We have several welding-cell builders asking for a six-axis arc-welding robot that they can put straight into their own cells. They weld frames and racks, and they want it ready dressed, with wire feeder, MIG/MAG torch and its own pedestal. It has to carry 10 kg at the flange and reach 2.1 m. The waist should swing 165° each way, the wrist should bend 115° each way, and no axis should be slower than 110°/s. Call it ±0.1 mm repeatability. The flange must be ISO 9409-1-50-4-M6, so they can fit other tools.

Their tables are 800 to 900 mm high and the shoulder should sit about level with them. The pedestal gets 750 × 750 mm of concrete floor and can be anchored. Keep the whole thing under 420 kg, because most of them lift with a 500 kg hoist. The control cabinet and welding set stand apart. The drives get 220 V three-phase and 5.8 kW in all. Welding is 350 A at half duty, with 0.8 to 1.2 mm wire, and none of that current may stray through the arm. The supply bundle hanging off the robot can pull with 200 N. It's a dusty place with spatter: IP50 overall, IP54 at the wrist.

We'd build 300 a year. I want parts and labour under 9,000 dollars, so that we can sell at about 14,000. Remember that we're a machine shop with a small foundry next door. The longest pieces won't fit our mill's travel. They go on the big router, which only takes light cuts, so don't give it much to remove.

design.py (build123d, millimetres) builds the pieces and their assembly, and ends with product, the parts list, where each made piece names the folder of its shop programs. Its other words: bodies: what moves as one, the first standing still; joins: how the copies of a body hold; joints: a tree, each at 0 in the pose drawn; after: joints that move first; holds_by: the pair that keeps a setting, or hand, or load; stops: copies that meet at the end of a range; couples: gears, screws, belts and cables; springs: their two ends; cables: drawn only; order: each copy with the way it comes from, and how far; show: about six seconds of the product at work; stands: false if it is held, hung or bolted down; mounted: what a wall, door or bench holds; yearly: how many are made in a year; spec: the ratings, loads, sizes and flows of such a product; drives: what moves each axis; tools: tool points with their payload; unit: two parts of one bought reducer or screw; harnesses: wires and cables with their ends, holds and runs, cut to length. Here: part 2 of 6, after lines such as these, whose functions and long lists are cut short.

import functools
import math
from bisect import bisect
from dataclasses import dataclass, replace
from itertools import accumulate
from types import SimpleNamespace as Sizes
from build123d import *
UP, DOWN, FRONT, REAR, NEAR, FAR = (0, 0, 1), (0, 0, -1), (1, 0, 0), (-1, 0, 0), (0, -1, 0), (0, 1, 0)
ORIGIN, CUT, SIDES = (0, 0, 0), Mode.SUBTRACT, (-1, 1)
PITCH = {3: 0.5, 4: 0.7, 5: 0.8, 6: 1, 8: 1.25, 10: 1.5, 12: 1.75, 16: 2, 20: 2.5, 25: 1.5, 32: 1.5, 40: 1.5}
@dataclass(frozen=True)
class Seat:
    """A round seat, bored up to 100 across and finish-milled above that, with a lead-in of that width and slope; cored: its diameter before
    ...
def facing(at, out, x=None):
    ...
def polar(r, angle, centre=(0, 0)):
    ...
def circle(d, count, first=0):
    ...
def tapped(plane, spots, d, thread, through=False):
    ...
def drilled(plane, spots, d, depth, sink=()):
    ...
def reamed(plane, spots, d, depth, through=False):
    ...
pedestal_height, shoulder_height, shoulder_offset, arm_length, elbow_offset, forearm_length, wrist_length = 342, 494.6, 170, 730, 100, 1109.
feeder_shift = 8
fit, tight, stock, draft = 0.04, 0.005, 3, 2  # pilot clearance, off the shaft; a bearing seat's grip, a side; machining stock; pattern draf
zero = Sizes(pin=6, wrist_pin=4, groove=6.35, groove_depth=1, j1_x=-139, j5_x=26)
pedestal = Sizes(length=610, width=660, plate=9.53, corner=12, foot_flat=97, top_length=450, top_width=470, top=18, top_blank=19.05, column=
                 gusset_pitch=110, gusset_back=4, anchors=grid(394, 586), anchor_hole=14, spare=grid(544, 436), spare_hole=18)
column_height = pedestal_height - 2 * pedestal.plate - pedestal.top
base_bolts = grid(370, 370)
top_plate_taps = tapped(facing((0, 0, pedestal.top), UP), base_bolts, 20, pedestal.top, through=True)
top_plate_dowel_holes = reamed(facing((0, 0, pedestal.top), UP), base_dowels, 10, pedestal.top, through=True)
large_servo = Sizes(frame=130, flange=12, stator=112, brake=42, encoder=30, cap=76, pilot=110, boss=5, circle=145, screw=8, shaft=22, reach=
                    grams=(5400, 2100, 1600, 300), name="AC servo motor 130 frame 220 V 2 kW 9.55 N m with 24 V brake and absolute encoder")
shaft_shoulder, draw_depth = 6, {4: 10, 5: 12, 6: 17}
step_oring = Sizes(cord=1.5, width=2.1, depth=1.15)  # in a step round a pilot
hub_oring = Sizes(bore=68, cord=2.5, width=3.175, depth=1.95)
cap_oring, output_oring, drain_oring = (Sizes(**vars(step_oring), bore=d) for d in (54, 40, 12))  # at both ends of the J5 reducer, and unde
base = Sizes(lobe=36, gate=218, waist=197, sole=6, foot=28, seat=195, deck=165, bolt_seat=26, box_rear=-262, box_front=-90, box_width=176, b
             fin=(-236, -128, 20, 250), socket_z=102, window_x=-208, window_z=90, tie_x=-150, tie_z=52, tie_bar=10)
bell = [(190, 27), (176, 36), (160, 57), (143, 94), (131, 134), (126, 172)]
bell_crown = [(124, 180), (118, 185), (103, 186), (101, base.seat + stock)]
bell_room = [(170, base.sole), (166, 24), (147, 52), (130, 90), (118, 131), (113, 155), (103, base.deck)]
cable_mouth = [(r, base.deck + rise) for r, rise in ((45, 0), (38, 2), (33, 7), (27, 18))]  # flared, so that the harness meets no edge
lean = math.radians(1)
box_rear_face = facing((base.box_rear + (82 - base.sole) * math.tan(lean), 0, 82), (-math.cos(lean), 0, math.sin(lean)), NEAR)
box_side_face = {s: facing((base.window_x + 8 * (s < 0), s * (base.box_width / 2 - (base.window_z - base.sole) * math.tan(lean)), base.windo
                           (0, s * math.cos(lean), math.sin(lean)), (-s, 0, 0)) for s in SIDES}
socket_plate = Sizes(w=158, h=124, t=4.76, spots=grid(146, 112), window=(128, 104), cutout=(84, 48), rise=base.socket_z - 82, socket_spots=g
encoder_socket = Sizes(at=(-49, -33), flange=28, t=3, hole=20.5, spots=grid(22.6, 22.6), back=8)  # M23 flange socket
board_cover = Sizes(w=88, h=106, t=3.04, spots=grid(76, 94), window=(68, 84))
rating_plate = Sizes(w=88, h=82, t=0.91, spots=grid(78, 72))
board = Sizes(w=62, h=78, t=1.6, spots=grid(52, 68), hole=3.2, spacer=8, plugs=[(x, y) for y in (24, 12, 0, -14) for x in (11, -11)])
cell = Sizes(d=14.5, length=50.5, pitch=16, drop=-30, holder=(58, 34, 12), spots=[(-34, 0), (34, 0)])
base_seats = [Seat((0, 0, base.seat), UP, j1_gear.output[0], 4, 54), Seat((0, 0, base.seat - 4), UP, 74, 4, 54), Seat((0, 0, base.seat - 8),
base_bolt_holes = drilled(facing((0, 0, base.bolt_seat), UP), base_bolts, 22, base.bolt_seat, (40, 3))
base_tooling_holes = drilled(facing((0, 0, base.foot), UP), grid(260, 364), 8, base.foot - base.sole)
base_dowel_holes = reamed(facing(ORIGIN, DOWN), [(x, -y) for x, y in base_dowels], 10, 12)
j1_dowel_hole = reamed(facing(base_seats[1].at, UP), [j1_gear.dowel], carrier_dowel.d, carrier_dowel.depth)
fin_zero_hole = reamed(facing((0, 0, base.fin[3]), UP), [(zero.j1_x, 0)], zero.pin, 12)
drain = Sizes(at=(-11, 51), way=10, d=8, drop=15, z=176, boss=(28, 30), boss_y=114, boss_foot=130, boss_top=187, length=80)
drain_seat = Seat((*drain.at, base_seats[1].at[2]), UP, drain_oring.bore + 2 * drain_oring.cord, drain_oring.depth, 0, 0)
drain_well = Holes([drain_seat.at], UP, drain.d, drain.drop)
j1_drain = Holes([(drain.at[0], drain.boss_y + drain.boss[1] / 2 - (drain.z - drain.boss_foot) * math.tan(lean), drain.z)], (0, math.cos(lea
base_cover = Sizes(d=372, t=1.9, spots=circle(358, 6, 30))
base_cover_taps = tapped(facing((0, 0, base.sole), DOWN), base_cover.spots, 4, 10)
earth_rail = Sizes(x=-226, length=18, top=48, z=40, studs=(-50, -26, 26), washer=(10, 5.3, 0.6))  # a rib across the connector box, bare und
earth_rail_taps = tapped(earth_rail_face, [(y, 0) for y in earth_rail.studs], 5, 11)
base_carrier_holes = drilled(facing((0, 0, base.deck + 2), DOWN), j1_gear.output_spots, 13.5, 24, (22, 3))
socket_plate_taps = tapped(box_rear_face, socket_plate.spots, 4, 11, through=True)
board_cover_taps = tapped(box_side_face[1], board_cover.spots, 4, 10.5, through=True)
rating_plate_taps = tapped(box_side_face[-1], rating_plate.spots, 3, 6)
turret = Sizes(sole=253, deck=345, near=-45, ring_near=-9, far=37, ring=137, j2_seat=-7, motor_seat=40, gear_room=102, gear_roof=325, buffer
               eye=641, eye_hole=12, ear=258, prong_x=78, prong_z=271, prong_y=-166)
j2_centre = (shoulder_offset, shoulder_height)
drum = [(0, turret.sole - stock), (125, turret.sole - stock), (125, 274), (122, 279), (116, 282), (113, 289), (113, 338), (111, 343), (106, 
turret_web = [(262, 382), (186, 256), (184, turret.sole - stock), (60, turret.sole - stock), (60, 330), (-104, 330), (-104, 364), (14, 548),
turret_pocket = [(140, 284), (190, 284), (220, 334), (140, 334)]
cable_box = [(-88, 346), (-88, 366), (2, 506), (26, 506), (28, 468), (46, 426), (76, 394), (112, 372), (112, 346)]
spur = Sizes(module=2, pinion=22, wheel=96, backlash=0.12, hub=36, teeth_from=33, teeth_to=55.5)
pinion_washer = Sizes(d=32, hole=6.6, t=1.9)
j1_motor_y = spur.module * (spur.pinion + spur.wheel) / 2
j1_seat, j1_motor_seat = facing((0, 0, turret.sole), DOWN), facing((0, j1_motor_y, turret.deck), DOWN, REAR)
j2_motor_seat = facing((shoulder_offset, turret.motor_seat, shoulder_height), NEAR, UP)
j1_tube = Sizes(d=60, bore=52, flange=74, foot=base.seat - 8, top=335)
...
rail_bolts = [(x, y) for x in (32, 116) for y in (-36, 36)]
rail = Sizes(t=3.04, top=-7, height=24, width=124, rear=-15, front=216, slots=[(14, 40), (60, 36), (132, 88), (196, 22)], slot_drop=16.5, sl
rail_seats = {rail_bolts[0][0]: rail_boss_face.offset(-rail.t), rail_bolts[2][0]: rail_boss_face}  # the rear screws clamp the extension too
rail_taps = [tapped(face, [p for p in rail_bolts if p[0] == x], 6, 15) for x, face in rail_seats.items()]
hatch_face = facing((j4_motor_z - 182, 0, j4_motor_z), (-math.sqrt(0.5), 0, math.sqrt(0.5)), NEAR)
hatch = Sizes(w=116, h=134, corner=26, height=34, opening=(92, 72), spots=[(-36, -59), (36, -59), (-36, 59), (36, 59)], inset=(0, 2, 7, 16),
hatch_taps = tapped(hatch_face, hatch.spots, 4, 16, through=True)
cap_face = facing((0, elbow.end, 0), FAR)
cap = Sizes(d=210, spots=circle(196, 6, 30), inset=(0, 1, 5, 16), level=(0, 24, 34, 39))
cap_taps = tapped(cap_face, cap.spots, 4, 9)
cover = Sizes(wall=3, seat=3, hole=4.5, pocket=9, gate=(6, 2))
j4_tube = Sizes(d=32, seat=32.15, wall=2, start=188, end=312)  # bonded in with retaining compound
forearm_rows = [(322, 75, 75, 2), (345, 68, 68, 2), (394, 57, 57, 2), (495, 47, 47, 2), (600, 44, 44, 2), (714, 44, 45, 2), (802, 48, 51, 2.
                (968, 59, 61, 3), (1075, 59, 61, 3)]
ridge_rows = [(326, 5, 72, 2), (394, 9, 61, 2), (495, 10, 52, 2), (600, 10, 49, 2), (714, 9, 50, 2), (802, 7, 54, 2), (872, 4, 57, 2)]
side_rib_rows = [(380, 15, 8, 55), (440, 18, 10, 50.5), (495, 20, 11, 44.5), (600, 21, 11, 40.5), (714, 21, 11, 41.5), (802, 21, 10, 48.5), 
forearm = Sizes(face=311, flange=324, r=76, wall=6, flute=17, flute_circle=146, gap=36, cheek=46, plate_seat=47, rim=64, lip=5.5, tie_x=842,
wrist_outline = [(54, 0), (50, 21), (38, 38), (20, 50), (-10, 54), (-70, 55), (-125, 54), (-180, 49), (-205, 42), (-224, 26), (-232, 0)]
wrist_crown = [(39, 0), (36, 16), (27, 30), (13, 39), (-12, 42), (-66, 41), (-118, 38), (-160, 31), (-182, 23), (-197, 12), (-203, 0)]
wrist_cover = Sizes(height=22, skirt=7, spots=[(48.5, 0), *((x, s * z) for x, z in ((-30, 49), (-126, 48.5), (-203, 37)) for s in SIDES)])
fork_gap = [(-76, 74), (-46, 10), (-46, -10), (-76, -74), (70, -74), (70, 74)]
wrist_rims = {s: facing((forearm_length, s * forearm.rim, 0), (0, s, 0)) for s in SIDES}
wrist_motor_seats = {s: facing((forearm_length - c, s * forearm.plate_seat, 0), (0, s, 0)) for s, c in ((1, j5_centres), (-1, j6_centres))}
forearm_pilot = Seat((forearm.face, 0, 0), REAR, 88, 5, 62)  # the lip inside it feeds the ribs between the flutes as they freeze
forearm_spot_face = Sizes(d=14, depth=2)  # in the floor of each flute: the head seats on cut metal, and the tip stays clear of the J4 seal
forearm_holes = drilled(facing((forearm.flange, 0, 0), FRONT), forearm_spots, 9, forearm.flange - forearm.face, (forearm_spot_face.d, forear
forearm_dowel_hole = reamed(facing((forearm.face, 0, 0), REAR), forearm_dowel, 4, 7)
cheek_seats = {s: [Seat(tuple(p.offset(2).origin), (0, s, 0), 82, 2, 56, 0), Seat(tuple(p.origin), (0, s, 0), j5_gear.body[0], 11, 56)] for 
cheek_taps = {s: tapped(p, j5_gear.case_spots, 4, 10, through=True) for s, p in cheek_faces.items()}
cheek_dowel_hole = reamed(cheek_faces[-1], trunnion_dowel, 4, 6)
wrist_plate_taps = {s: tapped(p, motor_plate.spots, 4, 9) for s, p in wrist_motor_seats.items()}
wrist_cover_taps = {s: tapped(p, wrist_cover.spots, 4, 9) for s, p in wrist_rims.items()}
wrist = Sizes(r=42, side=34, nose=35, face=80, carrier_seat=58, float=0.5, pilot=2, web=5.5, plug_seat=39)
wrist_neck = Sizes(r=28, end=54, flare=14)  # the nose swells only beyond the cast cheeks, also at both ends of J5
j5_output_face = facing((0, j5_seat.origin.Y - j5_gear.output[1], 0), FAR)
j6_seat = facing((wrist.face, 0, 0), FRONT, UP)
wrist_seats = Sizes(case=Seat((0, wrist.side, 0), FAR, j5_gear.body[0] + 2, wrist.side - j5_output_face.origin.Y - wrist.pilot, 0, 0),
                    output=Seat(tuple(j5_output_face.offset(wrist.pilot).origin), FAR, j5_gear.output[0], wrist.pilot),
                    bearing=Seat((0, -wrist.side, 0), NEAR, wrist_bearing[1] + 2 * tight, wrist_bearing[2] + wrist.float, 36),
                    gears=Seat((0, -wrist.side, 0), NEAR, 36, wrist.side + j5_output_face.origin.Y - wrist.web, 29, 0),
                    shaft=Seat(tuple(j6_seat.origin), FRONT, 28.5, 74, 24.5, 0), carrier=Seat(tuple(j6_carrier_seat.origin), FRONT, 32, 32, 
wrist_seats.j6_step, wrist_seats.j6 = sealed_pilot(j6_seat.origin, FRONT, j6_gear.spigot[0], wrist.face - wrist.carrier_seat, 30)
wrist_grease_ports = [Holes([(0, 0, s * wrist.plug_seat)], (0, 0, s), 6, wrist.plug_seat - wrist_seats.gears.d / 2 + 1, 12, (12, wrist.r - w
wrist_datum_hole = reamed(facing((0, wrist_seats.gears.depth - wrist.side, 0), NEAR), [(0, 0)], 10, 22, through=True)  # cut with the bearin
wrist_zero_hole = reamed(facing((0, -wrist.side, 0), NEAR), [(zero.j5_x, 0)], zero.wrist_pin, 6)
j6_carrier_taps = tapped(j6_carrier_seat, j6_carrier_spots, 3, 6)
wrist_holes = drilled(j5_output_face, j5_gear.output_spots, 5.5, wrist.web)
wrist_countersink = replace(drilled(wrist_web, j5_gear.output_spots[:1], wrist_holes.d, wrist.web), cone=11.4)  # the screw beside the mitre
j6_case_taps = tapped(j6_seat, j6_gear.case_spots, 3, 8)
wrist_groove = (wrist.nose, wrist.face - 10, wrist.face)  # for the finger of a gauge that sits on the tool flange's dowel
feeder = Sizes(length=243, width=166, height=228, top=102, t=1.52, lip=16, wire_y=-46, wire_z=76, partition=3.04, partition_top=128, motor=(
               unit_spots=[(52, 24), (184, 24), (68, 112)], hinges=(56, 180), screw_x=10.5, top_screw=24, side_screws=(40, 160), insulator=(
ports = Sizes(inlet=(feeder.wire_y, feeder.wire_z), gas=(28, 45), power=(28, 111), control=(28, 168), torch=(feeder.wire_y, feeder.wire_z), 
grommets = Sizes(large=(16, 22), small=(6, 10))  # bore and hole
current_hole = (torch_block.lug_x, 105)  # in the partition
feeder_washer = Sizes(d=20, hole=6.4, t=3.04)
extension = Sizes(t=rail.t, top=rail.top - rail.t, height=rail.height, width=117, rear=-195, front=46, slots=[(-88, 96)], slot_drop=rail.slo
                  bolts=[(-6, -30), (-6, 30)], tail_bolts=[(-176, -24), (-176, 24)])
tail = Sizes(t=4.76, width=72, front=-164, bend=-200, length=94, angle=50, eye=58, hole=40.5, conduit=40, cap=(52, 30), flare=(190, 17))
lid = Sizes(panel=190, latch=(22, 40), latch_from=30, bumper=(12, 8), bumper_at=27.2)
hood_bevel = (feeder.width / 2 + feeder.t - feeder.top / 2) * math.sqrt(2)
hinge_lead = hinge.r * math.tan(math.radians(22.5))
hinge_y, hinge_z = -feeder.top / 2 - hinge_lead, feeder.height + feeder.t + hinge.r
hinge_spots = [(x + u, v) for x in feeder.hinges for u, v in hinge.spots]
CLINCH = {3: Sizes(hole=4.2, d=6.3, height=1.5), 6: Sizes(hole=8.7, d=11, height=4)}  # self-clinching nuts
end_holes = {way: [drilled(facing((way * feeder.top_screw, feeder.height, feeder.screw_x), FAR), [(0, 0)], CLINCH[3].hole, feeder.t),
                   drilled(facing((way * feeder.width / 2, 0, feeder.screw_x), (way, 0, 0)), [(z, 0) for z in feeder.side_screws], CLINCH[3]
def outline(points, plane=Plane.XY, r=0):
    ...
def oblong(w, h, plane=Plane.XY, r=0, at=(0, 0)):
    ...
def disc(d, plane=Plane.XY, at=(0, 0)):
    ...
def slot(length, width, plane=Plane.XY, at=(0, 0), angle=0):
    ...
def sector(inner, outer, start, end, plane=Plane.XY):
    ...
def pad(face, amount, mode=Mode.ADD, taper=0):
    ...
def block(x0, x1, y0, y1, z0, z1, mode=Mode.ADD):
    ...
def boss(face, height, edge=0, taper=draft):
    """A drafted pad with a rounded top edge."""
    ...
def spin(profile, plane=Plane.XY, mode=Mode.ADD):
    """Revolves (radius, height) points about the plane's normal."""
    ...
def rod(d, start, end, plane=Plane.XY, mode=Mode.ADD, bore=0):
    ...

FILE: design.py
def broken(profile, size=0.5):
    """A turned profile with a lead-in chamfer on each outside corner."""
    points, out = [Vector(p) for p in profile], []
    sense = sum(a.cross(b).Z for a, b in zip(points, points[1:] + points[:1]))
    for a, b, c in zip(points[-1:] + points[:-1], points, points[1:] + points[:1]):
        before, after = (b - a).normalized(), (c - b).normalized()
        outside = before.cross(after).Z * math.copysign(1, sense) > 0.99 and b.X > 0 and min((b - a).length, (c - b).length) > 2 * size
        out += [b - before * size, b + after * size] if outside else [b]
    return [(p.X, p.Y) for p in out]


def drill(*groups):
    tools = []
    for h in groups:
        r = h.d / 2
        core = r - PITCH[h.d] / 2 if h.thread and not h.through else r
        profile = [(0, h.sink[1]), (h.sink[0] / 2, h.sink[1]), (h.sink[0] / 2, 0), (r, 0)] if h.sink else [(0, 0.2), (r, 0.2)]
        if h.cone:
            profile = [(0, 0.2), (h.cone / 2 + 0.2, 0.2), (r, r - h.cone / 2)]
        profile += [(r, -h.thread), (core, -h.thread)] * (core < r) + [(core, -h.depth), (0, -h.depth - (0 if h.through else 0.6 * core))]
        tool = Solid.revolve(outline(profile, Plane.XZ), 360, Axis.Z)
        tools += [facing(p, h.out) * tool for p in h.at]
    add(tools, mode=CUT)


def blind_bosses(holes, d, length):
    """Leaves metal round and under blind holes, so that they stay out of the grease."""
    for p in holes.at:
        rod(d, -length, -holes.thread, facing(p, holes.out), CUT)


def bore(*seats):
    for s in seats:
        flare = math.tan(math.radians(s.slope))
        mouth = [(0, 0.2), (s.d / 2 + s.lead + 0.2 * flare, 0.2), (s.d / 2, -s.lead / flare)] if s.lead else [(0, 0.2), (s.d / 2, 0.2)]
        spin([*mouth, (s.d / 2, -s.depth), (0, -s.depth)], facing(s.at, s.out), CUT)


def oring_groove(face, o):
    middle = o.bore + o.cord
    rod(middle + o.width, -o.depth, 1, face, CUT, middle - o.width)


def groove_level(r):
    return zero.groove_depth - r - zero.groove / 2


def zero_groove(r, start, end):
    """A mastering groove along X, in the underside of a rim of that radius."""
    rod(zero.groove, start, end, facing((0, 0, groove_level(r)), FRONT, DOWN), CUT)


def crowned(points):
    """A closed smooth outline, symmetric about u, through the points of its upper half."""
    run = [0, *accumulate(map(math.dist, points, points[1:]))]
    face = Face(Wire([Edge.make_spline([Vector(u, s * v) for u, v in points], [Vector(0, s), Vector(0, -s)], parameters=run, scale=False) for s in (1, -1)]))
    return face if face.normal_at().Z > 0 else -face


def inset(points, by):
    """The upper half of a symmetric outline, moved inward."""
    ring = [Vector(points[1][0], -points[1][1]), *map(Vector, points), Vector(points[-2][0], -points[-2][1])]
    ways = [((b - a).normalized() * (c - b).length + (c - b).normalized() * (b - a).length).normalized() for a, b, c in zip(ring, ring[1:], ring[2:])]
    return [(u - w.Y * by, v + w.X * by) for (u, v), w in zip(points, ways)]


def section(x, z0, z1, half, n):
    """A full-cornered oval across X, drafted from the parting at y = 0."""
    z, high, edges = (z0 + z1) / 2, (z1 - z0) / 2, []
    for side in SIDES:
        slope = math.tan(math.radians(draft)) * half
        turns = [k * math.pi / 400 for k in range(401)]
        rise = [abs(math.sin(t)) ** (2 / n) if 0 < k < 400 else 0 for k, t in enumerate(turns)]
        fine = [(x, side * half * r, z + (high - slope * r) * math.copysign(abs(math.cos(t)) ** (2 / n), math.cos(t))) for t, r in zip(turns, rise)]
        run = [0, *accumulate(math.dist(a, b) for a, b in zip(fine, fine[1:]))]
        steps = [(bisect(run, s := run[-1] * k / 12) - 1, s) for k in range(1, 12)]
        points = [Vector(fine[0]), *(Vector(fine[i]) + (Vector(fine[i + 1]) - Vector(fine[i])) * ((s - run[i]) / (run[i + 1] - run[i])) for i, s in steps), Vector(fine[-1])]
        ways = [Vector(0, way * side * half, -slope).normalized() * (run[-1] / 12) for way in (1, -1)]
        edges.append(Edge.make_spline(points, ways, parameters=list(range(13)), scale=False))
    return Wire(edges)


def flowing(rows, count=18):
    """A smooth body along X through rows (x, bottom, top, half width, fullness), lofted at even steps."""
    rates = [[(v - u) / (b[0] - a[0]) for u, v in zip(a, b)] for a, b in zip(rows, rows[1:])]
    slopes = [rates[0], *([2 * p * q / (p + q) if p * q > 0 else 0 for p, q in zip(a, b)] for a, b in zip(rates, rates[1:])), rates[-1]]
    sections = []
    for i in range(count):
        x = rows[0][0] + i * (rows[-1][0] - rows[0][0]) / (count - 1)
        k = min(bisect([r[0] for r in rows], x), len(rows) - 1) - 1
        h = rows[k + 1][0] - rows[k][0]
        t = (x - rows[k][0]) / h
        sections.append(section(*((1 + 2 * t) * (1 - t) ** 2 * a + t * (1 - t) ** 2 * h * p + t * t * (3 - 2 * t) * b + t * t * (t - 1) * h * q
                                  for a, b, p, q in zip(rows[k], rows[k + 1], slopes[k], slopes[k + 1]))))
    return Solid.make_loft(sections)


def gear_outline(module, teeth, backlash, plane=Plane.XY, first=0):
    """Involute teeth of 20 degrees, the first one centred at that angle."""
    pitch = module * teeth / 2
    base_r, tip, root = pitch * math.cos(math.radians(20)), pitch + module, pitch - 1.25 * module
    involute = lambda r: math.tan(a := math.acos(min(base_r / r, 1))) - a
    half = lambda r: math.degrees((math.pi * module / 2 - backlash) / (2 * pitch) + involute(pitch) - involute(r))
    radii, edges = (max(base_r, root), pitch, tip), []
    for k in range(teeth):
        at = lambda r, side, step=0: polar(r, first + (k + step) * 360 / teeth + side * half(r))
        for side in SIDES:
            edges.append(Edge.make_three_point_arc(*(at(r, side) for r in radii)))
            edges += [Edge.make_line(at(root, side), at(base_r, side))] if root < base_r else []
        edges += [Edge.make_line(at(tip, -1), at(tip, 1)), Edge.make_line(at(root, 1), at(root, -1, 1))]
    face = Face(Wire(edges))
    return plane * (face if face.normal_at().Z > 0 else -face)


@dataclass(frozen=True)
class Blank:
    """A flat sheet with its bends (from, to, angle), outermost first: what lies right of a bend line folds, on an inside radius of one thickness."""
    face: Face
    t: float
    bends: tuple = ()
    stays: tuple = (0, 0)


K_FACTOR = 0.38


def allowance(t, angle=90):
    return math.radians(abs(angle)) * t * (1 + K_FACTOR)


def setback(t, angle=90):
    """From a bend's outside corner back to its line in the flat."""
    return 2 * t * math.tan(math.radians(abs(angle)) / 2) - allowance(t, angle) / 2


def pierced(face, *cuts):
    return face.cut(*cuts).faces()[0]


def discs(d, spots):
    return [disc(d, at=p) for p in spots]


def folded(blank):
    sheet = Solid.extrude(blank.face, (0, 0, blank.t))
    for start, end, angle in blank.bends:
        along = Vector(end) - Vector(start)
        frame, zone = Plane((*start, 0), along.cross(Vector(UP)), UP), allowance(blank.t, angle)
        beyond = lambda x: frame * Solid.make_box(900, along.length, 1800, Plane((x, 0, -900)))
        axis = Axis(frame.from_local_coords((-zone / 2, 0, 2 * blank.t if angle > 0 else -blank.t)), frame.y_dir * -math.copysign(1, angle))
        leg = (sheet & beyond(zone / 2)).solids()[0].translate(frame.x_dir * -zone).rotate(axis, abs(angle))
        cut_face = frame * oblong(along.length, blank.t, Plane.YZ.offset(-zone / 2), at=(along.length / 2, blank.t / 2))
        sheet = sheet.cut(beyond(-zone / 2)).solids()[0].fuse(Solid.revolve(cut_face, abs(angle), axis), leg).solids()[0]
    return sheet


def sheet_piece(blank, *holes):
    with BuildPart() as part:
        add(folded(blank))
        if holes:
            drill(*holes)
    return part.part


def turned_piece(profile, *holes, plane=Plane.XY):
    with BuildPart() as part:
        spin(broken(profile), plane)
        if holes:
            drill(*holes)
    return part.part


def across(y=0, side=-1, at=(0, 0)):
    """A plane square to Y, looking to that side."""
    return facing((at[0], y, at[1]), (0, side, 0))


def side_view(points, y=0, side=-1, r=0):
    """An outline of (x, z) points on that plane."""
    return outline([(x, -side * z) for x, z in points], across(y, side), r)


ALONG_X, ALONG_Y = facing(ORIGIN, FRONT, UP), across(side=1)


# Base

def box_body(wall=0):
    with BuildPart() as part:
        plan = oblong(base.box_front - base.box_rear - wall, base.box_width - 2 * wall, Plane.XY.offset(base.sole + wall), 8, ((base.box_rear + wall + base.box_front) / 2, 0))
        add(boss(plan, base.box_top - base.sole - 2 * wall, 4, math.degrees(lean)))
    return part.part


@functools.cache
def base_skin():
    with BuildPart() as part:
        corner = base_bolts[-1]
        with BuildSketch(Plane.XY.offset(base.sole)) as plan:
            with BuildLine():
                for turn in range(0, 360, 90):
                    at = lambda p, more=0: Vector(p).rotate(Axis.Z, turn + more)
                    ThreePointArc(*(at(polar(base.lobe, a, corner)) for a in (-15, 45, 105)))
                    ThreePointArc(at(polar(base.lobe, 105, corner)), at((0, base.waist)), at(polar(base.lobe, -15, corner), 90))
            make_face()
        extrude(amount=base.foot - base.sole, taper=draft)
        fillet(part.faces().sort_by(Axis.Z)[-1].edges(), 4)
        for spot in base_bolts:
            spin([(0, -stock), (base.lobe - 2, -stock), (base.lobe - 1, base.sole), (0, base.sole)], Plane((*spot, 0)))
        with BuildSketch(Plane.XZ):
            with BuildLine():
                Spline(*bell)
                Polyline(bell[-1], *bell_crown, (0, bell_crown[-1][1]), (0, bell[0][1]), bell[0])
            make_face()
        revolve(axis=Axis.Z)
        add(box_body())
        rear, front, thick, top = base.fin  # J1 hard stop
        add(boss(oblong(front - rear, thick + 2, Plane.XY.offset(base.box_top - 1), 7, ((rear + front) / 2, 0)), top - base.box_top + 1, 4, 1))
        add(boss(oblong(30, thick, Plane.XY.offset(base.box_top - 1), 3, (front, 0)), bell_crown[1][1] - base.box_top, 2, 1))
        add(boss(oblong(*drain.boss, Plane.XY.offset(drain.boss_foot), 4, (drain.at[0], drain.boss_y)), drain.boss_top - drain.boss_foot, 2, math.degrees(lean)))
    return part.part


@functools.cache
def base_room():
    with BuildPart() as part:
        spin([(0, 0), (bell_room[0][0], 0), *bell_room, *cable_mouth, (27, base.seat + 10), (0, base.seat + 10)])
        add(box_body(base.box_wall))
        pad(oblong(*socket_plate.window, box_rear_face.offset(-14), 8), 20)
        pad(oblong(*board_cover.window, box_side_face[1].offset(-14), 4), 20)
        rod(base.tie_bar, -base.box_width / 2, base.box_width / 2, across(at=(base.tie_x - 18, base.tie_z)), CUT)  # bar with a horn for the harness tie
        rod(base.tie_bar, -18, 12, facing((base.tie_x, 0, base.tie_z), FRONT), CUT)
        block(earth_rail.x, earth_rail.x + earth_rail.length, -base.box_width / 2, earth_rail.studs[-1] + 10, base.sole, earth_rail.top, CUT)
    return part.part


def make_base():
    with BuildPart() as part:
        add(base_skin())
        add(base_room(), mode=CUT)
        pad(oblong(500, 500), -stock, CUT)
        rod(210, base.seat, base.seat + stock, mode=CUT)
        block(base_bolts[1][0] - 20, base_bolts[1][0] + 20, base.gate, base.gate + 5, base.sole - 1, base.foot, CUT)  # where the gate is milled off
        bore(*base_seats, drain_seat)
        drill(base_bolt_holes, base_tooling_holes, base_dowel_holes, base_carrier_holes, j1_dowel_hole, fin_zero_hole)
        drill(drain_well)
        drill(j1_drain)
        drill(socket_plate_taps, board_cover_taps, rating_plate_taps, base_cover_taps, earth_rail_taps)
    return part.part


# Turret

@functools.cache
def turret_skin():
    with BuildPart() as part:
        spin(drum, Plane.XY.rotated((0, 0, 90)))
        for side, height in ((-1, -turret.ring_near), (1, turret.far)):
            wall = side_view(turret_web + [polar(turret.ring - 1, -31, j2_centre)], side=side).fuse(disc(2 * turret.ring, across(0, side, j2_centre))).clean().faces()[0]
            add(boss(wall, height, 4 * (side > 0)))
        add(boss(side_view(turret_web + [j2_centre]).cut(disc(260, across(at=j2_centre))).faces().sort_by(SortBy.AREA)[-1], -turret.near, taper=1))
        add(boss(side_view(turret_pocket, turret.near - 1, 1, 8), 32, 4, 4), mode=CUT)
        add(boss(side_view(turret_pocket, turret.far + 1, -1, 8), 32, 4, 4), mode=CUT)
        add(boss(oblong(136, 136, across(turret.far - 1, 1, j2_centre), 10), turret.motor_seat + stock - turret.far + 1))
        add(boss(side_view([(-72, 270), (72, 270), (72, turret.deck + 5), (-72, turret.deck + 5)], 20, 1, 8), j1_motor_y + 50, 4, 1))  # J1 motor seat
        inner, outer, start, end = stop_bar.pad
        loft([sector(inner + by, outer - by, start + by / 2, end - by / 2, across(y, at=j2_centre)) for y, by in ((turret.near + 1, 0), (turret.stop_seat - 2, 0.2))])
        flank = (turret.near + 1 - rear_stop_end.origin.Y) * math.tan(lean) - stop_post.size / 2
        add(rear_stop * boss(oblong(stop_post.size, stop_post.size, across(turret.near + 1), 3, (flank, 0)), stop_post.height, 1, math.degrees(lean)))
        for side in SIDES:
            add(boss(slot(22, 20, across(-70), (side * turret.prong_x, turret.prong_z), 90), -turret.prong_y - 70, 3, 1))
            loft([oblong(length, high, across(y), 2, (side * (turret.prong_x + 4 - length / 2), turret.prong_z - 2)) for y, length, high in ((-105, 46, 9), (-150, 8, 7))])  # the prong's web
            add(boss(side_view([(shoulder_offset - 30, turret.eye - 22), (shoulder_offset + 30, turret.eye - 22), (shoulder_offset, turret.eye + 27)], 0, side, 12), 7))  # lifting eye
            add(boss(side_view([(-100, turret.ear), (-150, turret.ear), (-150, 284), (-100, 322)], 0, side, 8), 14, 3))
    return part.part


@functools.cache
def turret_room():
    with BuildPart() as part:
        spin([(0, 240), (97, 240), (97, 267), (turret.gear_room, 267), (turret.gear_room, turret.gear_roof - 4), (turret.gear_room - 4, turret.gear_roof),
              (gear_boss.d / 2 + 1, turret.gear_roof), (gear_boss.d / 2, gear_boss.face), (gear_boss.cored / 2, gear_boss.face), (gear_boss.cored / 2, turret.gear_roof),
              (gear_boss.neck / 2, turret.gear_roof), (gear_boss.neck / 2, turret.deck - 2), (gear_boss.neck / 2 - 1, turret.deck + 4), (0, turret.deck + 4)])
        spin([(0, 282), (56, 282), (56, turret.gear_roof - 2), (50, turret.gear_roof + 4), (50, turret.deck + 10), (0, turret.deck + 10)], Plane((0, j1_motor_y, 0)))
        pad(side_view(cable_box, turret.far - 9, r=6), turret.far - turret.near - 18)
        rod(gland_plate.window, -12, 5, turret_gland_face)
        rod(motor_gland.window, -10, 5, motor_gland_face)
        pad(oblong(*hand_hole.opening, hand_hole_face, hand_hole.corner), -14)
        pad(oblong(*(side + 3 for side in hand_hole.cover), hand_hole_face, hand_hole.corner), hand_hole.sunk + 2)
        spin([(0, -15), (88, -15), (88, 10), (85, 10), (85, 22), (52, 22), (52, 50), (0, 50)], across(0, 1, j2_centre))
        for taps in (j1_motor_taps, j2_motor_taps):
            blind_bosses(taps, 20, 25)
    return part.part


def make_turret():
    with BuildPart() as part:
        add(turret_skin())
        add(turret_room(), mode=CUT)
        pad(oblong(420, 300, j1_seat), stock + 1, CUT)
        block(-74, 74, j1_motor_y - 68, j1_motor_y + 74, turret.deck, turret.deck + 6, CUT)
        pad(oblong(140, 140, j2_motor_seat), -stock - 1, CUT)
        pad(sector(*stop_bar.pad, stop_face), stock, CUT)
        bore(*vars(turret_seats).values())
        drill(j1_case_taps, j2_case_taps, j1_motor_taps, j2_motor_taps, j1_grease_ports, j2_grease_ports, j1_level_port, turret_plate_taps, motor_gland_taps)
        drill(stop_taps, stop_dowel_holes, rear_stop_tap, eye_hole, ear_zero_hole, waist_taps, hand_hole_taps)
    return part.part


# Upper arm

def arm_section(z, half, outer, inner, bevel, deep):
    crown = (half - bevel) * math.tan(math.radians(draft))
    back = min(8, (inner - outer) / 5)
    right = [(half - bevel, outer + crown), (half, outer + crown + deep), (half, inner - crown - back), (half - 12, inner - crown)]
    return Wire.make_polygon([(x, y, z) for x, y in [(0, outer), *right, (0, inner), *((-x, y) for x, y in right[::-1])]])


@functools.cache
def arm_beam():
    return Solid.make_loft([arm_section(*row) for row in arm_rows])


def arm_lug():
    forward = facing(ORIGIN, Vector(FRONT).rotate(Axis.Y, 90 - stop_bar.end - stop_lug.meets[1])).offset(-stop_bar.buffer[2])
    with BuildPart() as part:
        pad(sector(*stop_lug.radii, 30, 110, across(stop_lug.top)), stop_lug.top - stop_lug.root)
        for end in (forward, facing((-stop_lug.back, 0, 0), REAR), facing((110, -70, 0), (2, -1, 0))):
            pad(oblong(400, 400, end), 100, CUT)
    return part.part


def arm_crest(z):
    return min(p.Y for p, _ in arm_beam().find_intersection_points(Axis((0.01, 0, z), NEAR)))


def arm_groove():
    """The long leaf-shaped hollow in the outer face."""
    start, end, half, depth = arm.groove
    sections = []
    for k in range(9):
        z, fullness = start + (end - start) * k / 8, 1 - 0.9 * (k / 4 - 1) ** 2
        y = arm_crest(z)
        sections.append(Wire.make_polygon([(0, y + depth * fullness + 0.5, z), (half * fullness * 1.3, y - 1, z), (-half * fullness * 1.3, y - 1, z)]))
    return Solid.make_loft(sections)


@functools.cache
def upper_arm_skin():
    with BuildPart() as part:
        with BuildSketch(Plane.XZ):
            with BuildLine():
                for side in SIDES:
                    Spline(*[(side * x, z) for x, z in arm_edge], tangents=[(0, 1), (0, 1)])
                for hub, way in zip(arm_hubs, SIDES):
                    ThreePointArc((-hub.r, hub.z), (0, hub.z + way * hub.r), (hub.r, hub.z))
            make_face()
        extrude(amount=260)
        add(arm_beam(), mode=Mode.INTERSECT)
        for hub in arm_hubs:
            rod(2 * hub.r - 1, hub.floor - 4, hub.rim + stock, facing((0, 0, hub.z), FAR, UP))
        add(arm_groove(), mode=CUT)
        add(arm_lug())
        root, height = j3_stop_face.offset(j3_stop.root - elbow_hub.rim), elbow_hub.rim - j3_stop.root
        add(boss(disc(j3_stop.boss, root), height + stock))
        add(boss(oblong(j3_stop.rib, 66, root, at=(0, -33)), height - 3))
        for face in arm_pads:
            add(boss(slot(*arm.pad, face.offset(-9)), 9, 1.5))
        add([boss(disc(15, face.offset(-9), spot), 9) for face in saddle_faces for spot in saddle.spots])
    return part.part


@functools.cache
def upper_arm_room():
    with BuildPart() as part:
        add(Solid.make_loft([arm_section(z, half - arm.wall - 3, outer + arm.wall, inner - arm.wall, bevel - 8, deep - 5) for z, half, outer, inner, bevel, deep in arm_rows[:-1]]))
        block(-100, 100, -260, shoulder_hub.floor - 6, 45, arm_length - 42, Mode.INTERSECT)
        for face in saddle_faces:
            pad(oblong(110, 20, face.offset(-saddle.under)), 10, CUT)
        for hub in arm_hubs:
            spin([(0, hub.floor), (hub.recess - 6, hub.floor), (hub.recess - 2, hub.floor - 4), (hub.recess + 1, -225), (0, -225)], facing((0, 0, hub.z), FAR, FRONT))
            rod(hub_relief[0], hub.face - hub_relief[1], hub.rim + 10, across(0, 1, (0, hub.z)))
    return part.part


def make_upper_arm():
    with BuildPart() as part:
        add(upper_arm_skin())
        add(upper_arm_room(), mode=CUT)
        for hub in arm_hubs:
            pad(disc(2 * hub.r + 4, across(hub.rim, 1, (0, hub.z))), stock + 1, CUT)
        pad(disc(j3_stop.boss, j3_stop_face), stock + 1, CUT)
        bore(*arm_seats, j3_stop_socket)
        for face in hub_faces:
            oring_groove(face, hub_oring)
        drill(*arm_bolt_holes, *arm_grease_ports, *arm_pad_taps, *arm_saddle_holes, *hub_dowel_holes, lug_zero_hole, arm_earth_tap)
    return part.part


# Elbow

def panel_body(side, wall=0):
    """A raised side panel; with a wall, the room behind it."""
    with BuildSketch() as plan:
        add(outline([(x, -side * z) for x, z in elbow_panel], r=side_panel.corner))
        if wall:
            offset(amount=-wall)
    return boss(across(side * side_panel.root, side) * plan.face(), side_panel.height - wall, side_panel.edge, side_panel.slope)

@functools.cache
def elbow_skin():
    with BuildPart() as part:
        add(flowing(elbow_rows))
        spin([(0, elbow.rim - stock), (elbow.barrel - 1, elbow.rim - stock), (elbow.barrel + 1, 0), (elbow.barrel - 5, elbow.end + stock), (0, elbow.end + stock)], facing(ORIGIN, FAR, DOWN))
        pad(oblong(hatch.w, hatch.h, hatch_face, hatch.corner), -45)
        pad(oblong(hatch.w + 40, hatch.h + 40, hatch_face), 12, CUT)
        for side in SIDES:
            add(boss(side_view([(170, 150), (201, 150), (201, 218), (170, 218)], 0, side, 6), 52, 5))  # J4 motor wall
            add(panel_body(side))
        add(boss(disc(gland_plate.round + 10, elbow_gland_face.offset(-30)), 30, 2, 4))
        spin([(0, 170), (elbow.hump + 3, 170), (elbow.hump + 1, elbow.hump_end - 5), (elbow.hump - 4, elbow.hump_end - 1), (0, elbow.hump_end)], facing((0, 0, j4_motor_z), FRONT, DOWN))
        add(boss(disc(46, across(-30, at=elbow.stop)), elbow.stop_top - 30, 2))
        add(boss(slot(54, 38, across(), polar(*elbow_hidden.stop), elbow_hidden.stop[1]), elbow.stop_top, 2))
        add(boss(side_view([(-20, -100), (20, -100), (0, -j3_stop.r - 36)], r=4).intersect(disc(2 * j3_stop.r + 22, across())).faces()[0], elbow_hidden.ear))
        add(boss(disc(26, across(50, 1, elbow_hidden.plug)), 26, 2))
        add(boss(disc(32, across(-60, at=elbow.plug)), 22, 2))
        for side in SIDES:
            add(boss(slot(70, 36, across(0, side, elbow.lug), (14, side * 10), side * 35), 58, 4))
        for x, face in rail_seats.items():
            pad(outline([(x - 11, -48), (x + 11, -48), (x + 13, 0), (x + 11, 48), (x - 11, 48), (x - 13, 0)], face.offset(2), 10), -72)
    return part.part


@functools.cache
def elbow_room():
    with BuildPart() as part:
        add(flowing([(x, z0 + elbow.wall + 3, z1 - elbow.wall - 3, half - elbow.wall, n) for x, z0, z1, half, n in elbow_rows]))
        block(-40, 220, -90, 90, -60, 260, Mode.INTERSECT)
        add(panel_body(1, side_panel.wall))
        rod(2 * elbow.barrel - 8, -80, elbow.motor_seat - stock, facing(ORIGIN, FAR, DOWN), CUT)
        spin([(0, elbow.motor_seat - stock), (97, elbow.motor_seat - stock), (103, 11), (98, elbow.end - 24), (90, elbow.end - 14), (90, elbow.end + 10), (0, elbow.end + 10)], facing(ORIGIN, FAR, DOWN))
        pad(oblong(86, 86, across(0, 1), 8), elbow.motor_seat + 2, CUT)
        rod(elbow_seats.collar.cored, 200, elbow.front + 10, facing((0, 0, elbow_offset), FRONT))
        pad(slot(100, 46, facing((170, 0, j4_motor_z - 27), FRONT, UP)), 51)
        pad(oblong(*hatch.opening, facing((-60, 0, j4_motor_z), FRONT), 12), elbow.motor_wall + 60)
        pad(oblong(200, 200, hatch_face.offset(6)), 80, CUT)
        for side in SIDES:
            block(elbow.motor_wall, elbow.motor_wall + 10, side * 28, side * 80, j4_motor_z - 26, j4_motor_z + 40, CUT)
        for spot in j4_plate_taps.at:
            rod(13, elbow.plate_seat - elbow.motor_wall, stock, facing(spot, REAR), CUT)
        rod(10, -80, 80, across(at=(elbow_hidden.tie_x - 16, elbow_hidden.tie_z)), CUT)  # bar with a horn for the wrist harness's tie
        rod(8, -16, 10, facing((elbow_hidden.tie_x, 0, elbow_hidden.tie_z), FRONT), CUT)
        rod(gland_plate.window, -30, 5, elbow_gland_face)
        spin([(0, -90), (93, -90), (93, elbow.j3_seat - stock), (77, elbow.j3_seat - stock), (77, -21), (70, -21), (70, -10), (32, -10), (32, 20), (0, 20)], ALONG_Y)
        blind_bosses(j3_motor_taps, 15, 23)
    return part.part


def make_elbow():
    with BuildPart() as part:
        add(elbow_skin())
        add(elbow_room(), mode=CUT)
        pad(disc(2 * elbow.barrel, elbow_ring_face), 20, CUT)
        pad(disc(2 * elbow.barrel, cap_face), stock + 1, CUT)
        pad(disc(170, facing((elbow.front, 0, elbow_offset), FRONT)), stock + 1, CUT)
        for x, face in rail_seats.items():
            pad(oblong(40, 110, face, at=(x, 0)), stock + rail.t, CUT)
        pad(oblong(90, 90, j3_motor_seat), -stock, CUT)
        bore(*vars(elbow_seats).values())
        drill(j3_case_taps, j3_motor_taps, j3_grease_ports, elbow_ring_taps, collar_taps, j4_plate_taps, elbow_plate_taps, *rail_taps, hatch_taps, cap_taps)
        drill(j4_belt_port, j4_gauge_port, stop_boss_tap, elbow_dowel_hole, elbow_zero_hole)
    return part.part


# Forearm

def wrist_plan(by, y, side=-1):
    return across(y, side, (forearm_length, 0)) * crowned(inset(wrist_outline, by))


def fork_plan(back, y):
    return side_view([(forearm_length + x - back * (x < 0), z) for x, z in fork_gap], y)


@functools.cache
def forearm_skin():
    with BuildPart() as part:
        add(flowing([(x, -high, high, half, n) for x, high, half, n in forearm_rows], 26))
        add(flowing([(x, -high, high, half, n) for x, high, half, n in ridge_rows]))
        for side in SIDES:
            add(flowing([(x, side * z - high, side * z + high, half, 2) for x, z, high, half in side_rib_rows]))
        for spot in circle(forearm.flute_circle, 6, 30):
            pad(disc(2 * forearm.flute, facing((forearm.flange + forearm_spot_face.depth, 0, 0), FRONT), spot), 115, CUT)
        rod(2 * forearm.r, forearm.face - stock, forearm.flange, ALONG_X)
        loft([wrist_plan(0, -forearm.rim - 2), wrist_plan(-1.5, 0), wrist_plan(0, forearm.rim + 2)], ruled=True)
        pad(fork_plan(0, forearm.gap), 2 * forearm.gap, CUT)
    return part.part


@functools.cache
def forearm_room():
    with BuildPart() as part:
        pad(wrist_plan(forearm.lip, forearm.rim + 8), 2 * forearm.rim + 16)
        for spot in wrist_cover.spots:
            pad(disc(11, across(80, at=(forearm_length, 0)), spot), 160, CUT)
        add(flowing([(x, -min(high - forearm.wall, 43 + 9 * (x > 800)), min(high - forearm.wall, 43 + 9 * (x > 800)), min(half - forearm.wall, 43), n) for x, high, half, n in forearm_rows[1:]]))
        spin([(0, forearm.face - 10), (forearm_pilot.cored / 2, forearm.face - 10), (forearm_pilot.cored / 2, forearm.flange), (49, forearm.flange + 8), (49, 370), (38, 420), (0, 420)], facing(ORIGIN, FRONT))
        pad(fork_plan(5, forearm.cheek + 2), 2 * forearm.cheek + 4, CUT)
        rod(cheek_seats[1][1].cored, -forearm.rim, forearm.rim, across(at=(forearm_length, 0)))
        for seat in wrist_motor_seats.values():
            for u, v in motor_plate.spots:
                pad(oblong(11, 28, seat.offset(2), at=(u, math.copysign(45, v))), -17, CUT)
        rod(10, -60, 60, across(at=(forearm.tie_x - 16, forearm.tie_z)), CUT)  # bar with a horn for the harness tie
        rod(8, -16, 10, facing((forearm.tie_x, 0, forearm.tie_z), FRONT), CUT)
    return part.part


def make_forearm():
    with BuildPart() as part:
        add(forearm_skin())
        add(forearm_room(), mode=CUT)
        rod(2 * forearm.r + 2, forearm.face - stock - 1, forearm.face, ALONG_X, CUT)
        for side in SIDES:
            pad(oblong(300, 130, wrist_rims[side], at=(-90, 0)), stock, CUT)
            pad(oblong(*motor_plate.room, wrist_motor_seats[side], motor_plate.corner), forearm.rim - forearm.plate_seat, CUT)
            bore(*cheek_seats[side])
        bore(forearm_pilot)
        drill(forearm_holes, forearm_dowel_hole, cheek_dowel_hole, *cheek_taps.values(), *wrist_plate_taps.values(), *wrist_cover_taps.values())
    return part.part


# Wrist body

@functools.cache
def wrist_body_skin():
    with BuildPart() as part:
        reach = wrist.side + 2
        spin([(0, -reach), (wrist.r - 6, -reach), (wrist.r - 1, 6 - reach), (wrist.r, 0), (wrist.r - 1, reach - 6), (wrist.r - 6, reach), (0, reach)], facing(ORIGIN, FAR, REAR))
        spin([(0, 0), (wrist_neck.r, 0), (wrist_neck.r, wrist_neck.end), (wrist.nose, wrist_neck.end + wrist_neck.flare), (wrist.nose, wrist.face + 2), (0, wrist.face + 2)], ALONG_X)
    return part.part


@functools.cache
def wrist_body_room():
    with BuildPart() as part:
        rod(wrist_seats.gears.cored, -wrist.side - 8, wrist_seats.gears.depth - wrist.side - stock, ALONG_Y)
        rod(wrist_seats.shaft.cored, 0, wrist.face + 8, ALONG_X)
    return part.part


def make_wrist_body():
    with BuildPart() as part:
        add(wrist_body_skin())
        add(wrist_body_room(), mode=CUT)
        for side in SIDES:
            pad(disc(2 * wrist.r, across(side * wrist.side, side)), stock + 1, CUT)
        pad(disc(2 * wrist.nose + 2, j6_seat), stock + 1, CUT)
        bore(*vars(wrist_seats).values())
        drill(wrist_holes, wrist_datum_hole, wrist_zero_hole, j6_case_taps, j6_carrier_taps, *wrist_grease_ports)
        drill(wrist_countersink)
        oring_groove(j5_output_face, output_oring)
        zero_groove(*wrist_groove)
    return part.part


# Moulded covers: the rim lies on z = 0, and each screw sits in a scallop of the edge

def scallop(spot, outward, grow, floor):
    angle = math.degrees(math.atan2(outward[1], outward[0]))
    plan = lambda more, z: slot(30 + cover.pocket + 2 * more, cover.pocket + 2 * more, Plane.XY.offset(z), polar(15, angle, spot), angle)
    return Solid.make_loft([plan(grow, floor).outer_wire(), plan(grow + 1.5, 40).outer_wire()])


def cover_forms(outside, inside, spots, ways):
    """The outer form of a cover and the room under it."""
    with BuildPart() as skin:
        loft(outside, ruled=True)
        edge, (width, height) = outside[0].bounding_box().min.X, cover.gate
        block(edge - 0.1, edge + 1.5, -width / 2 - 1, width / 2 + 1, 0, height + 0.5)  # land for the gate
        add([scallop(p, w, 0, cover.seat) for p, w in zip(spots, ways)], mode=CUT)
        drill(drilled(Plane.XY.offset(cover.seat), spots, cover.hole, cover.seat + 1))
    with BuildPart() as room:
        loft(inside, ruled=True)
        add([scallop(p, w, cover.wall - 0.5, -1) for p, w in zip(spots, ways)], mode=CUT)
    return skin.part, room.part


def dome(plan, sizes, wall):
    return [plan(by + wall, Plane.XY.offset(z - wall * k / 3)) for k, (by, z) in enumerate(zip(sizes.inset, sizes.level))]


def wrist_cover_forms():
    def levels(wall):
        rows = ((wrist_outline, wall, 0), (wrist_outline, wall + 1, wrist_cover.skirt - wall / 3), (wrist_crown, wall / 2 - 3, wrist_cover.height - 2 - wall), (wrist_crown, wall / 2, wrist_cover.height - wall))
        return [Plane.XY.offset(z) * crowned(inset(points, by)) for points, by, z in rows]
    return cover_forms(levels(0), levels(cover.wall), wrist_cover.spots, [(1, 0) if not v else (-20 * (u < -200), v) for u, v in wrist_cover.spots])


def elbow_hatch_forms():
    plan = lambda by, plane: oblong(hatch.w - 2 * by, hatch.h - 2 * by, plane, hatch.corner - by)
    return cover_forms(dome(plan, hatch, 0), dome(plan, hatch, cover.wall), hatch.spots, [(0, v) for _, v in hatch.spots])


def motor_cap_forms():
    plan = lambda by, plane: disc(cap.d - 2 * by, plane)
    return cover_forms(dome(plan, cap, 0), dome(plan, cap, cover.wall), cap.spots, cap.spots)


def moulded_cover(skin, room):
    with BuildPart() as part:
        add(skin)
        add(room, mode=CUT)
    return part.part


def make_wrist_cover():
    return moulded_cover(*wrist_cover_forms())


def make_elbow_hatch():
    return moulded_cover(*elbow_hatch_forms())


def make_motor_cap():
    return moulded_cover(*motor_cap_forms())


# Flat and bent pieces

def octagon(w, h, cut_x, cut_y):
    quarter = [(w / 2, h / 2 - cut_y), (w / 2 - cut_x, h / 2)]
    half = quarter + [(-x, y) for x, y in quarter[::-1]]
    return outline(half + [(-x, -y) for x, y in half])


def floor_plate_blank():
    p = pedestal
    return Blank(pierced(octagon(p.length, p.width, p.corner, p.corner), *discs(p.anchor_hole, p.anchors), *discs(p.spare_hole, p.spare)), p.plate)


def foot_plate_blank():
    p = pedestal
    return Blank(pierced(octagon(p.length, p.width, p.length / 2 - p.foot_flat, p.width / 2 - p.foot_flat), disc(p.vent)), p.plate)


def top_plate_blank():
    return Blank(pierced(oblong(pedestal.top_length, pedestal.top_width, r=6), disc(pedestal.vent)), pedestal.top_blank)


def gusset_blank(bottom, top):
    root = math.sqrt(pedestal.column ** 2 - (pedestal.gusset_pitch - pedestal.plate) ** 2) / 2
    return Blank(outline([(root, 0), (bottom / 2 - pedestal.gusset_back, 0), (top / 2 - pedestal.gusset_back, column_height), (root, column_height)]), pedestal.plate)


def short_gusset_blank():
    return gusset_blank(pedestal.length, pedestal.top_length)


def long_gusset_blank():
    return gusset_blank(pedestal.width, pedestal.top_width)


socket_spots = [(u, v + socket_plate.rise) for u, v in socket_plate.socket_spots]
cell_spots = [(u, v + cell.drop) for u, v in cell.spots]
encoder_socket_spots = [(u + encoder_socket.at[0], v + encoder_socket.at[1]) for u, v in encoder_socket.spots]
socket_taps = [tapped(Plane.XY.offset(socket_plate.t), spots, d, socket_plate.t, through=True) for spots, d in
               ((socket_spots, 4), (cell_spots, 3), ([socket_plate.earth], 5), (encoder_socket_spots, 3))]
spacer_taps = tapped(Plane.XY.offset(board_cover.t), board.spots, 3, board_cover.t, through=True)


def socket_plate_blank():
    p = socket_plate
    return Blank(pierced(oblong(p.w, p.h, r=5), oblong(*p.cutout, r=3, at=(0, p.rise)), disc(encoder_socket.hole, at=encoder_socket.at), *discs(4.8, p.spots)), p.t)


def base_cover_blank():
    return Blank(pierced(disc(base_cover.d), *discs(4.8, base_cover.spots)), base_cover.t)


def board_cover_blank():
    return Blank(pierced(oblong(board_cover.w, board_cover.h, r=5), *discs(4.5, board_cover.spots)), board_cover.t)


def rating_plate_blank():
    return Blank(pierced(oblong(rating_plate.w, rating_plate.h, r=4), *discs(3.4, rating_plate.spots)), rating_plate.t)


def turret_gland_plate_blank():
    return Blank(pierced(oblong(gland_plate.w, gland_plate.h, r=5), disc(gland_plate.pilot), *discs(4.8, gland_plate.spots)), gland_plate.t)


def elbow_gland_plate_blank():
    return Blank(pierced(disc(gland_plate.round), disc(gland_plate.pilot), *discs(4.8, gland_plate.round_spots)), gland_plate.t)


def motor_gland_blank():
    g = motor_gland
    half = sector(g.hole / 2, g.rim, 0, 180).fuse(sector(g.hole / 2, g.lobe[0], 0, g.lobe[1])).clean().faces()[0]
    return Blank(pierced(half, *discs(4.8, g.spots)), g.t)


def turret_cover_blank():
    return Blank(pierced(oblong(*hand_hole.cover, r=hand_hole.corner), *discs(4.8, hand_hole.spots)), hand_hole.t)


def waist_bracket_blank():
    """The ties lie in notches, and the tongue's end is turned away from the cables."""
    b = waist_bracket
    knee = b.face - setback(b.t)
    level = lambda z: knee - setback(b.t) + cable_floor.origin.Z + b.t - z
    heel, toe = (b.screw_x + s * b.foot[0] / 2 for s in SIDES)
    half = [(heel, b.foot[1] / 2), (toe, b.foot[1] / 2), (knee - 6, b.width / 2), (level(b.end) + b.lip, b.width / 2)]
    notches = [oblong(b.notch[0], 2 * b.notch[1], r=1.5, at=(level(z), s * b.width / 2)) for z in b.ties for s in SIDES]
    return Blank(pierced(outline(half + [(x, -y) for x, y in half[::-1]], r=4), *notches, *discs(6.6, waist_spots)), b.t,
                 tuple(((x, -b.width / 2), (x, b.width / 2), -angle) for x, angle in ((level(b.end), b.flare), (knee, 90))), (b.screw_x, 0))


def motor_plate_blank():
    p = motor_plate
    quarter = [(p.w / 2, p.w / 2), (p.ear / 2, p.w / 2), (p.ear / 2, p.h / 2)]
    half = quarter + [(-x, y) for x, y in quarter[::-1]]
    return Blank(pierced(outline(half + [(-x, -y) for x, y in half], r=2), disc(motor_plate_seat.cored), *(slot(*p.slot, at=s) for s in p.spots)), p.t)


def washer_blank(w):
    return Blank(pierced(disc(w.d), disc(w.hole)), w.t)


def channel_blank(c, *cuts):
    line = c.width / 2 - setback(c.t)
    down = lambda drop: line + drop - setback(c.t)
    slots = [slot(length, rail.slot, at=(x, s * down(c.slot_drop))) for x, length in c.slots for s in SIDES]
    face = oblong(c.front - c.rear, 2 * down(c.height), r=2, at=((c.front + c.rear) / 2, 0))
    return Blank(pierced(face, *slots, *cuts), c.t, (((c.front, line), (c.rear, line), -90), ((c.rear, -line), (c.front, -line), -90)))


def feeder_rail_blank():
    return channel_blank(rail, *discs(6.6, rail_bolts + extension.bolts), *discs(CLINCH[6].hole, rail.case_bolts))


def extension_rail_blank():
    return channel_blank(extension, *discs(6.6, rail_bolts[:2] + extension.bolts + extension.tail_bolts))


def bundle_bracket_blank():
    line = tail.bend + setback(tail.t, tail.angle)
    out = lambda length: line - length + setback(tail.t, tail.angle)
    face = oblong(tail.front - out(tail.length), tail.width, r=8, at=((tail.front + out(tail.length)) / 2, 0))
    return Blank(pierced(face, disc(tail.hole, at=(out(tail.eye), 0)), *discs(6.6, extension.tail_bolts)), tail.t,
                 (((line, tail.width / 2), (line, -tail.width / 2), tail.angle),), (tail.front - 10, 0))


def feeder_floor_blank():
    f = feeder
    line, edge = f.width / 2 - setback(f.t), f.width / 2 - 2 * f.t - 1
    half = [(f.t, edge), (f.lip + 1, edge), (f.lip + 1, line + 9), (f.length - f.lip - 1, line + 9), (f.length - f.lip - 1, edge), (f.length - f.t, edge)]
    face = pierced(outline(half + [(x, -y) for x, y in half[::-1]]), *discs(9, [(x, y - feeder_shift) for x, y in rail.case_bolts]))
    return Blank(face, f.t, (((half[3][0], line), (half[2][0], line), 90), ((half[2][0], -line), (half[3][0], -line), 90)), (f.length / 2, 0))


def feeder_end_blank(*cuts):
    f = feeder
    side, top, tab, relief = f.width / 2 - setback(f.t), f.height - setback(f.t), f.lip - setback(f.t), allowance(f.t) / 2 + 1
    shoulder = f.height - (f.width - f.top) / 2 - 2
    half = [(side - relief, 0), (side - relief, 2), (side + tab, 2), (side + tab, shoulder), (side - relief, shoulder), (f.top / 2 - 2, top - relief), (f.top / 2 - 2, top + tab)]
    bends = (((f.top / 2 - 2, top), (2 - f.top / 2, top), 90), ((side, 2), (side, shoulder), 90), ((-side, shoulder), (-side, 2), 90))
    return Blank(pierced(outline(half + [(-u, v) for u, v in half[::-1]]), *cuts), f.t, bends, (0, 20))


def feeder_rear_blank():
    return feeder_end_blank(*discs(feeder.port, (ports.inlet, ports.gas, ports.power, ports.control)))


def feeder_front_blank():
    return feeder_end_blank(*(disc(d, at=(-y, z)) for (y, z), d in ((ports.torch, grommets.large[1]), (ports.hose, grommets.small[1]), (ports.nipple, feeder.port))))


def feeder_partition_blank():
    f = feeder
    return Blank(pierced(outline([(f.t, f.t), (f.length - f.t, f.t), (f.length - f.t, f.partition_top), (f.t, f.partition_top)], r=2),
                         slot(200, f.motor_hole, at=(f.motor[0], f.motor[1] + 100 - f.motor_hole / 2), angle=90), *discs(CLINCH[6].hole, f.unit_spots),
                         disc(grommets.large[1], at=current_hole)), f.partition)


def feeder_hood_blank():
    f, back = feeder, setback(feeder.t, 45)
    first = f.top / 2 - back
    second = first + hood_bevel - 2 * back
    level = lambda z: second - back + f.height + f.t - hood_bevel / math.sqrt(2) - z
    spots = [(x, v) for x in (f.screw_x, f.length - f.screw_x) for v in (f.top_screw, *map(level, f.side_screws))]
    face = outline([(0, 1 - f.top / 2), (f.length, 1 - f.top / 2), (f.length, level(3)), (0, level(3))], r=2)
    return Blank(pierced(face, *discs(3.6, spots), *discs(CLINCH[3].hole, [(u, hinge_y + v) for u, v in hinge_spots])), f.t,
                 tuple(((f.length, v), (0, v), -45) for v in (second, first)), (f.length / 2, 0))


def feeder_lid_blank():
    f, back = feeder, setback(feeder.t, 45)
    line = hinge_lead + hood_bevel - back
    end = line + lid.panel - back
    face = outline([(0, 3), (f.length, 3), (f.length, end), (0, end)], r=2)
    return Blank(pierced(face, oblong(*lid.latch, at=(f.length / 2, end - lid.latch_from)), *discs(CLINCH[3].hole, hinge_spots)), f.t,
                 (((f.length, line), (0, line), 45),), (f.length / 2, 20))


def make_floor_plate():
    return sheet_piece(floor_plate_blank())


def make_foot_plate():
    return sheet_piece(foot_plate_blank())


def make_top_plate():
    return sheet_piece(replace(top_plate_blank(), t=pedestal.top), top_plate_taps, top_plate_dowel_holes)


def make_short_gusset():
    return sheet_piece(short_gusset_blank())


def make_long_gusset():
    return sheet_piece(long_gusset_blank())


def make_socket_plate():
    return sheet_piece(socket_plate_blank(), *socket_taps)


def make_base_cover():
    return sheet_piece(base_cover_blank())


def make_board_cover():
    return sheet_piece(board_cover_blank(), spacer_taps)


def make_rating_plate():
    return sheet_piece(rating_plate_blank())


def make_turret_gland_plate():
    return sheet_piece(turret_gland_plate_blank(), gland_tap)


def make_elbow_gland_plate():
    return sheet_piece(elbow_gland_plate_blank(), gland_tap)


def make_motor_gland():
    return sheet_piece(motor_gland_blank())


def make_turret_cover():
    return sheet_piece(turret_cover_blank())


def make_waist_bracket():
    return sheet_piece(waist_bracket_blank())


def make_feeder_washer():
    return sheet_piece(washer_blank(feeder_washer))


def make_motor_plate():
    with BuildPart() as part:
        add(folded(motor_plate_blank()))
        bore(motor_plate_seat)
        drill(motor_plate_taps)
    return part.part


def make_pinion_washer():
    return sheet_piece(washer_blank(pinion_washer))


def make_belt_guide():
    return sheet_piece(washer_blank(belt_guide))


def make_feeder_rail():
    return sheet_piece(feeder_rail_blank())


def make_extension_rail():
    return sheet_piece(extension_rail_blank())


def make_bundle_bracket():
    return sheet_piece(bundle_bracket_blank())


def make_feeder_floor():
    return sheet_piece(feeder_floor_blank())


def make_feeder_rear():
    return sheet_piece(feeder_rear_blank(), *end_holes[1])


def make_feeder_front():
    return sheet_piece(feeder_front_blank(), *end_holes[-1])


def make_feeder_partition():
    return sheet_piece(feeder_partition_blank())


def make_feeder_hood():
    return sheet_piece(feeder_hood_blank())


def make_feeder_lid():
    return sheet_piece(feeder_lid_blank())


def make_encoder_board():
    with BuildPart() as part:
        with BuildSketch():
            Rectangle(board.w, board.h)
            with Locations(*board.spots):
                Circle(board.hole / 2, mode=CUT)
        extrude(amount=board.t)
    return part.part


# Sawn, turned and milled pieces

def sleeve(d, bore_d, start, end):
    with BuildPart() as part:
        rod(d, start, end, bore=bore_d)
    return part.part


def make_column():
    return sleeve(pedestal.column, pedestal.column - 2 * pedestal.wall, 0, column_height)


j1_tube_step = (j1_tube.flange / 2 - step_oring.width, 4 - step_oring.depth)
j1_tube_profile = [(j1_tube.bore / 2, 0), (j1_tube.flange / 2 - 0.1, 0), (j1_tube.flange / 2 - 0.1, j1_tube_step[1]), j1_tube_step, (j1_tube_step[0], 4), (j1_tube.d / 2, 4),
                   (j1_tube.d / 2, j1_tube.top - j1_tube.foot), (j1_tube.bore / 2, j1_tube.top - j1_tube.foot)]
buffer_bores = [((d + j1_buffer.play) / 2, j1_buffer.height - j1_buffer.floor) for d in (stop_pin.nose, stop_pin.d)]
j1_buffer_profile = [(buffer_bores[1][0], 0), (j1_buffer.d / 2, 0), (j1_buffer.d / 2, j1_buffer.height - 2), (j1_buffer.d / 2 - 2, j1_buffer.height), (buffer_bores[0][0], j1_buffer.height), *buffer_bores]
stop_pin_profile = [(0, -stop_pin.socket), ((stop_pin.d + press) / 2, -stop_pin.socket), ((stop_pin.d + press) / 2, j1_buffer.height - j1_buffer.floor),
                    (stop_pin.nose / 2, j1_buffer.height - j1_buffer.floor), (stop_pin.nose / 2, j1_buffer.height), (0, j1_buffer.height)]
j3_pin_end = j3_stop.buffer[1] + j3_stop.lip[1]
j3_pin_profile = [(0, -j3_stop.socket), ((j3_stop.pin + press) / 2, -j3_stop.socket), ((j3_stop.pin + press) / 2, j3_stop.buffer[1]), (j3_stop.lip[0] / 2, j3_stop.buffer[1]),
                  (j3_stop.lip[0] / 2, j3_pin_end), (0, j3_pin_end)]
j3_pin_bore = reamed(Plane.XY.offset(j3_pin_end), [(0, 0)], zero.pin, j3_pin_end + j3_stop.socket, through=True)
j3_buffer_profile = [(j3_stop.pin / 2 + 0.1, 0), (j3_stop.buffer[0] / 2, 0), (j3_stop.buffer[0] / 2, j3_stop.buffer[1]), (j3_stop.pin / 2 + 0.1, j3_stop.buffer[1])]
pinion_tip = spur.module * (spur.pinion + 2) / 2
pinion_profile = [(large_servo.shaft / 2, shaft_shoulder), (spur.hub / 2, shaft_shoulder), (spur.hub / 2, spur.teeth_from), (pinion_tip, spur.teeth_from), (pinion_tip, spur.teeth_to),
                  (large_servo.shaft / 2, spur.teeth_to)]


def keyway_top(bore_d, key):
    return bore_d / 2 + key / 2 - 0.2


def keyway(bore_d, key, start, end):
    block(0, keyway_top(bore_d, key), -key / 2, key / 2, start, end, CUT)


def make_j4_cable_tube():
    return sleeve(j4_tube.d, j4_tube.d - 2 * j4_tube.wall, 0, j4_tube.end - j4_tube.start)


def make_j1_cable_tube():
    return turned_piece(j1_tube_profile)

def make_j1_stop_pin():
    return turned_piece(stop_pin_profile, j1_buffer_tap)


def make_j1_buffer():
    return turned_piece(j1_buffer_profile)


def make_j3_stop_pin():
    return turned_piece(j3_pin_profile, j3_pin_bore)


def make_j3_buffer():
    return turned_piece(j3_buffer_profile)


def make_j1_pinion():
    with BuildPart() as part:
        pad(gear_outline(spur.module, spur.pinion, spur.backlash), spur.teeth_to + 1)
        spin([(r + 2 * (r > pinion_tip - 1), z) for r, z in pinion_profile], mode=Mode.INTERSECT)
        bore(*(Seat((0, 0, z), way, large_servo.shaft, 1) for z, way in ((shaft_shoulder, DOWN), (spur.teeth_to, UP))))
        keyway(large_servo.shaft, large_servo.key, 0, spur.teeth_to)
    return part.part
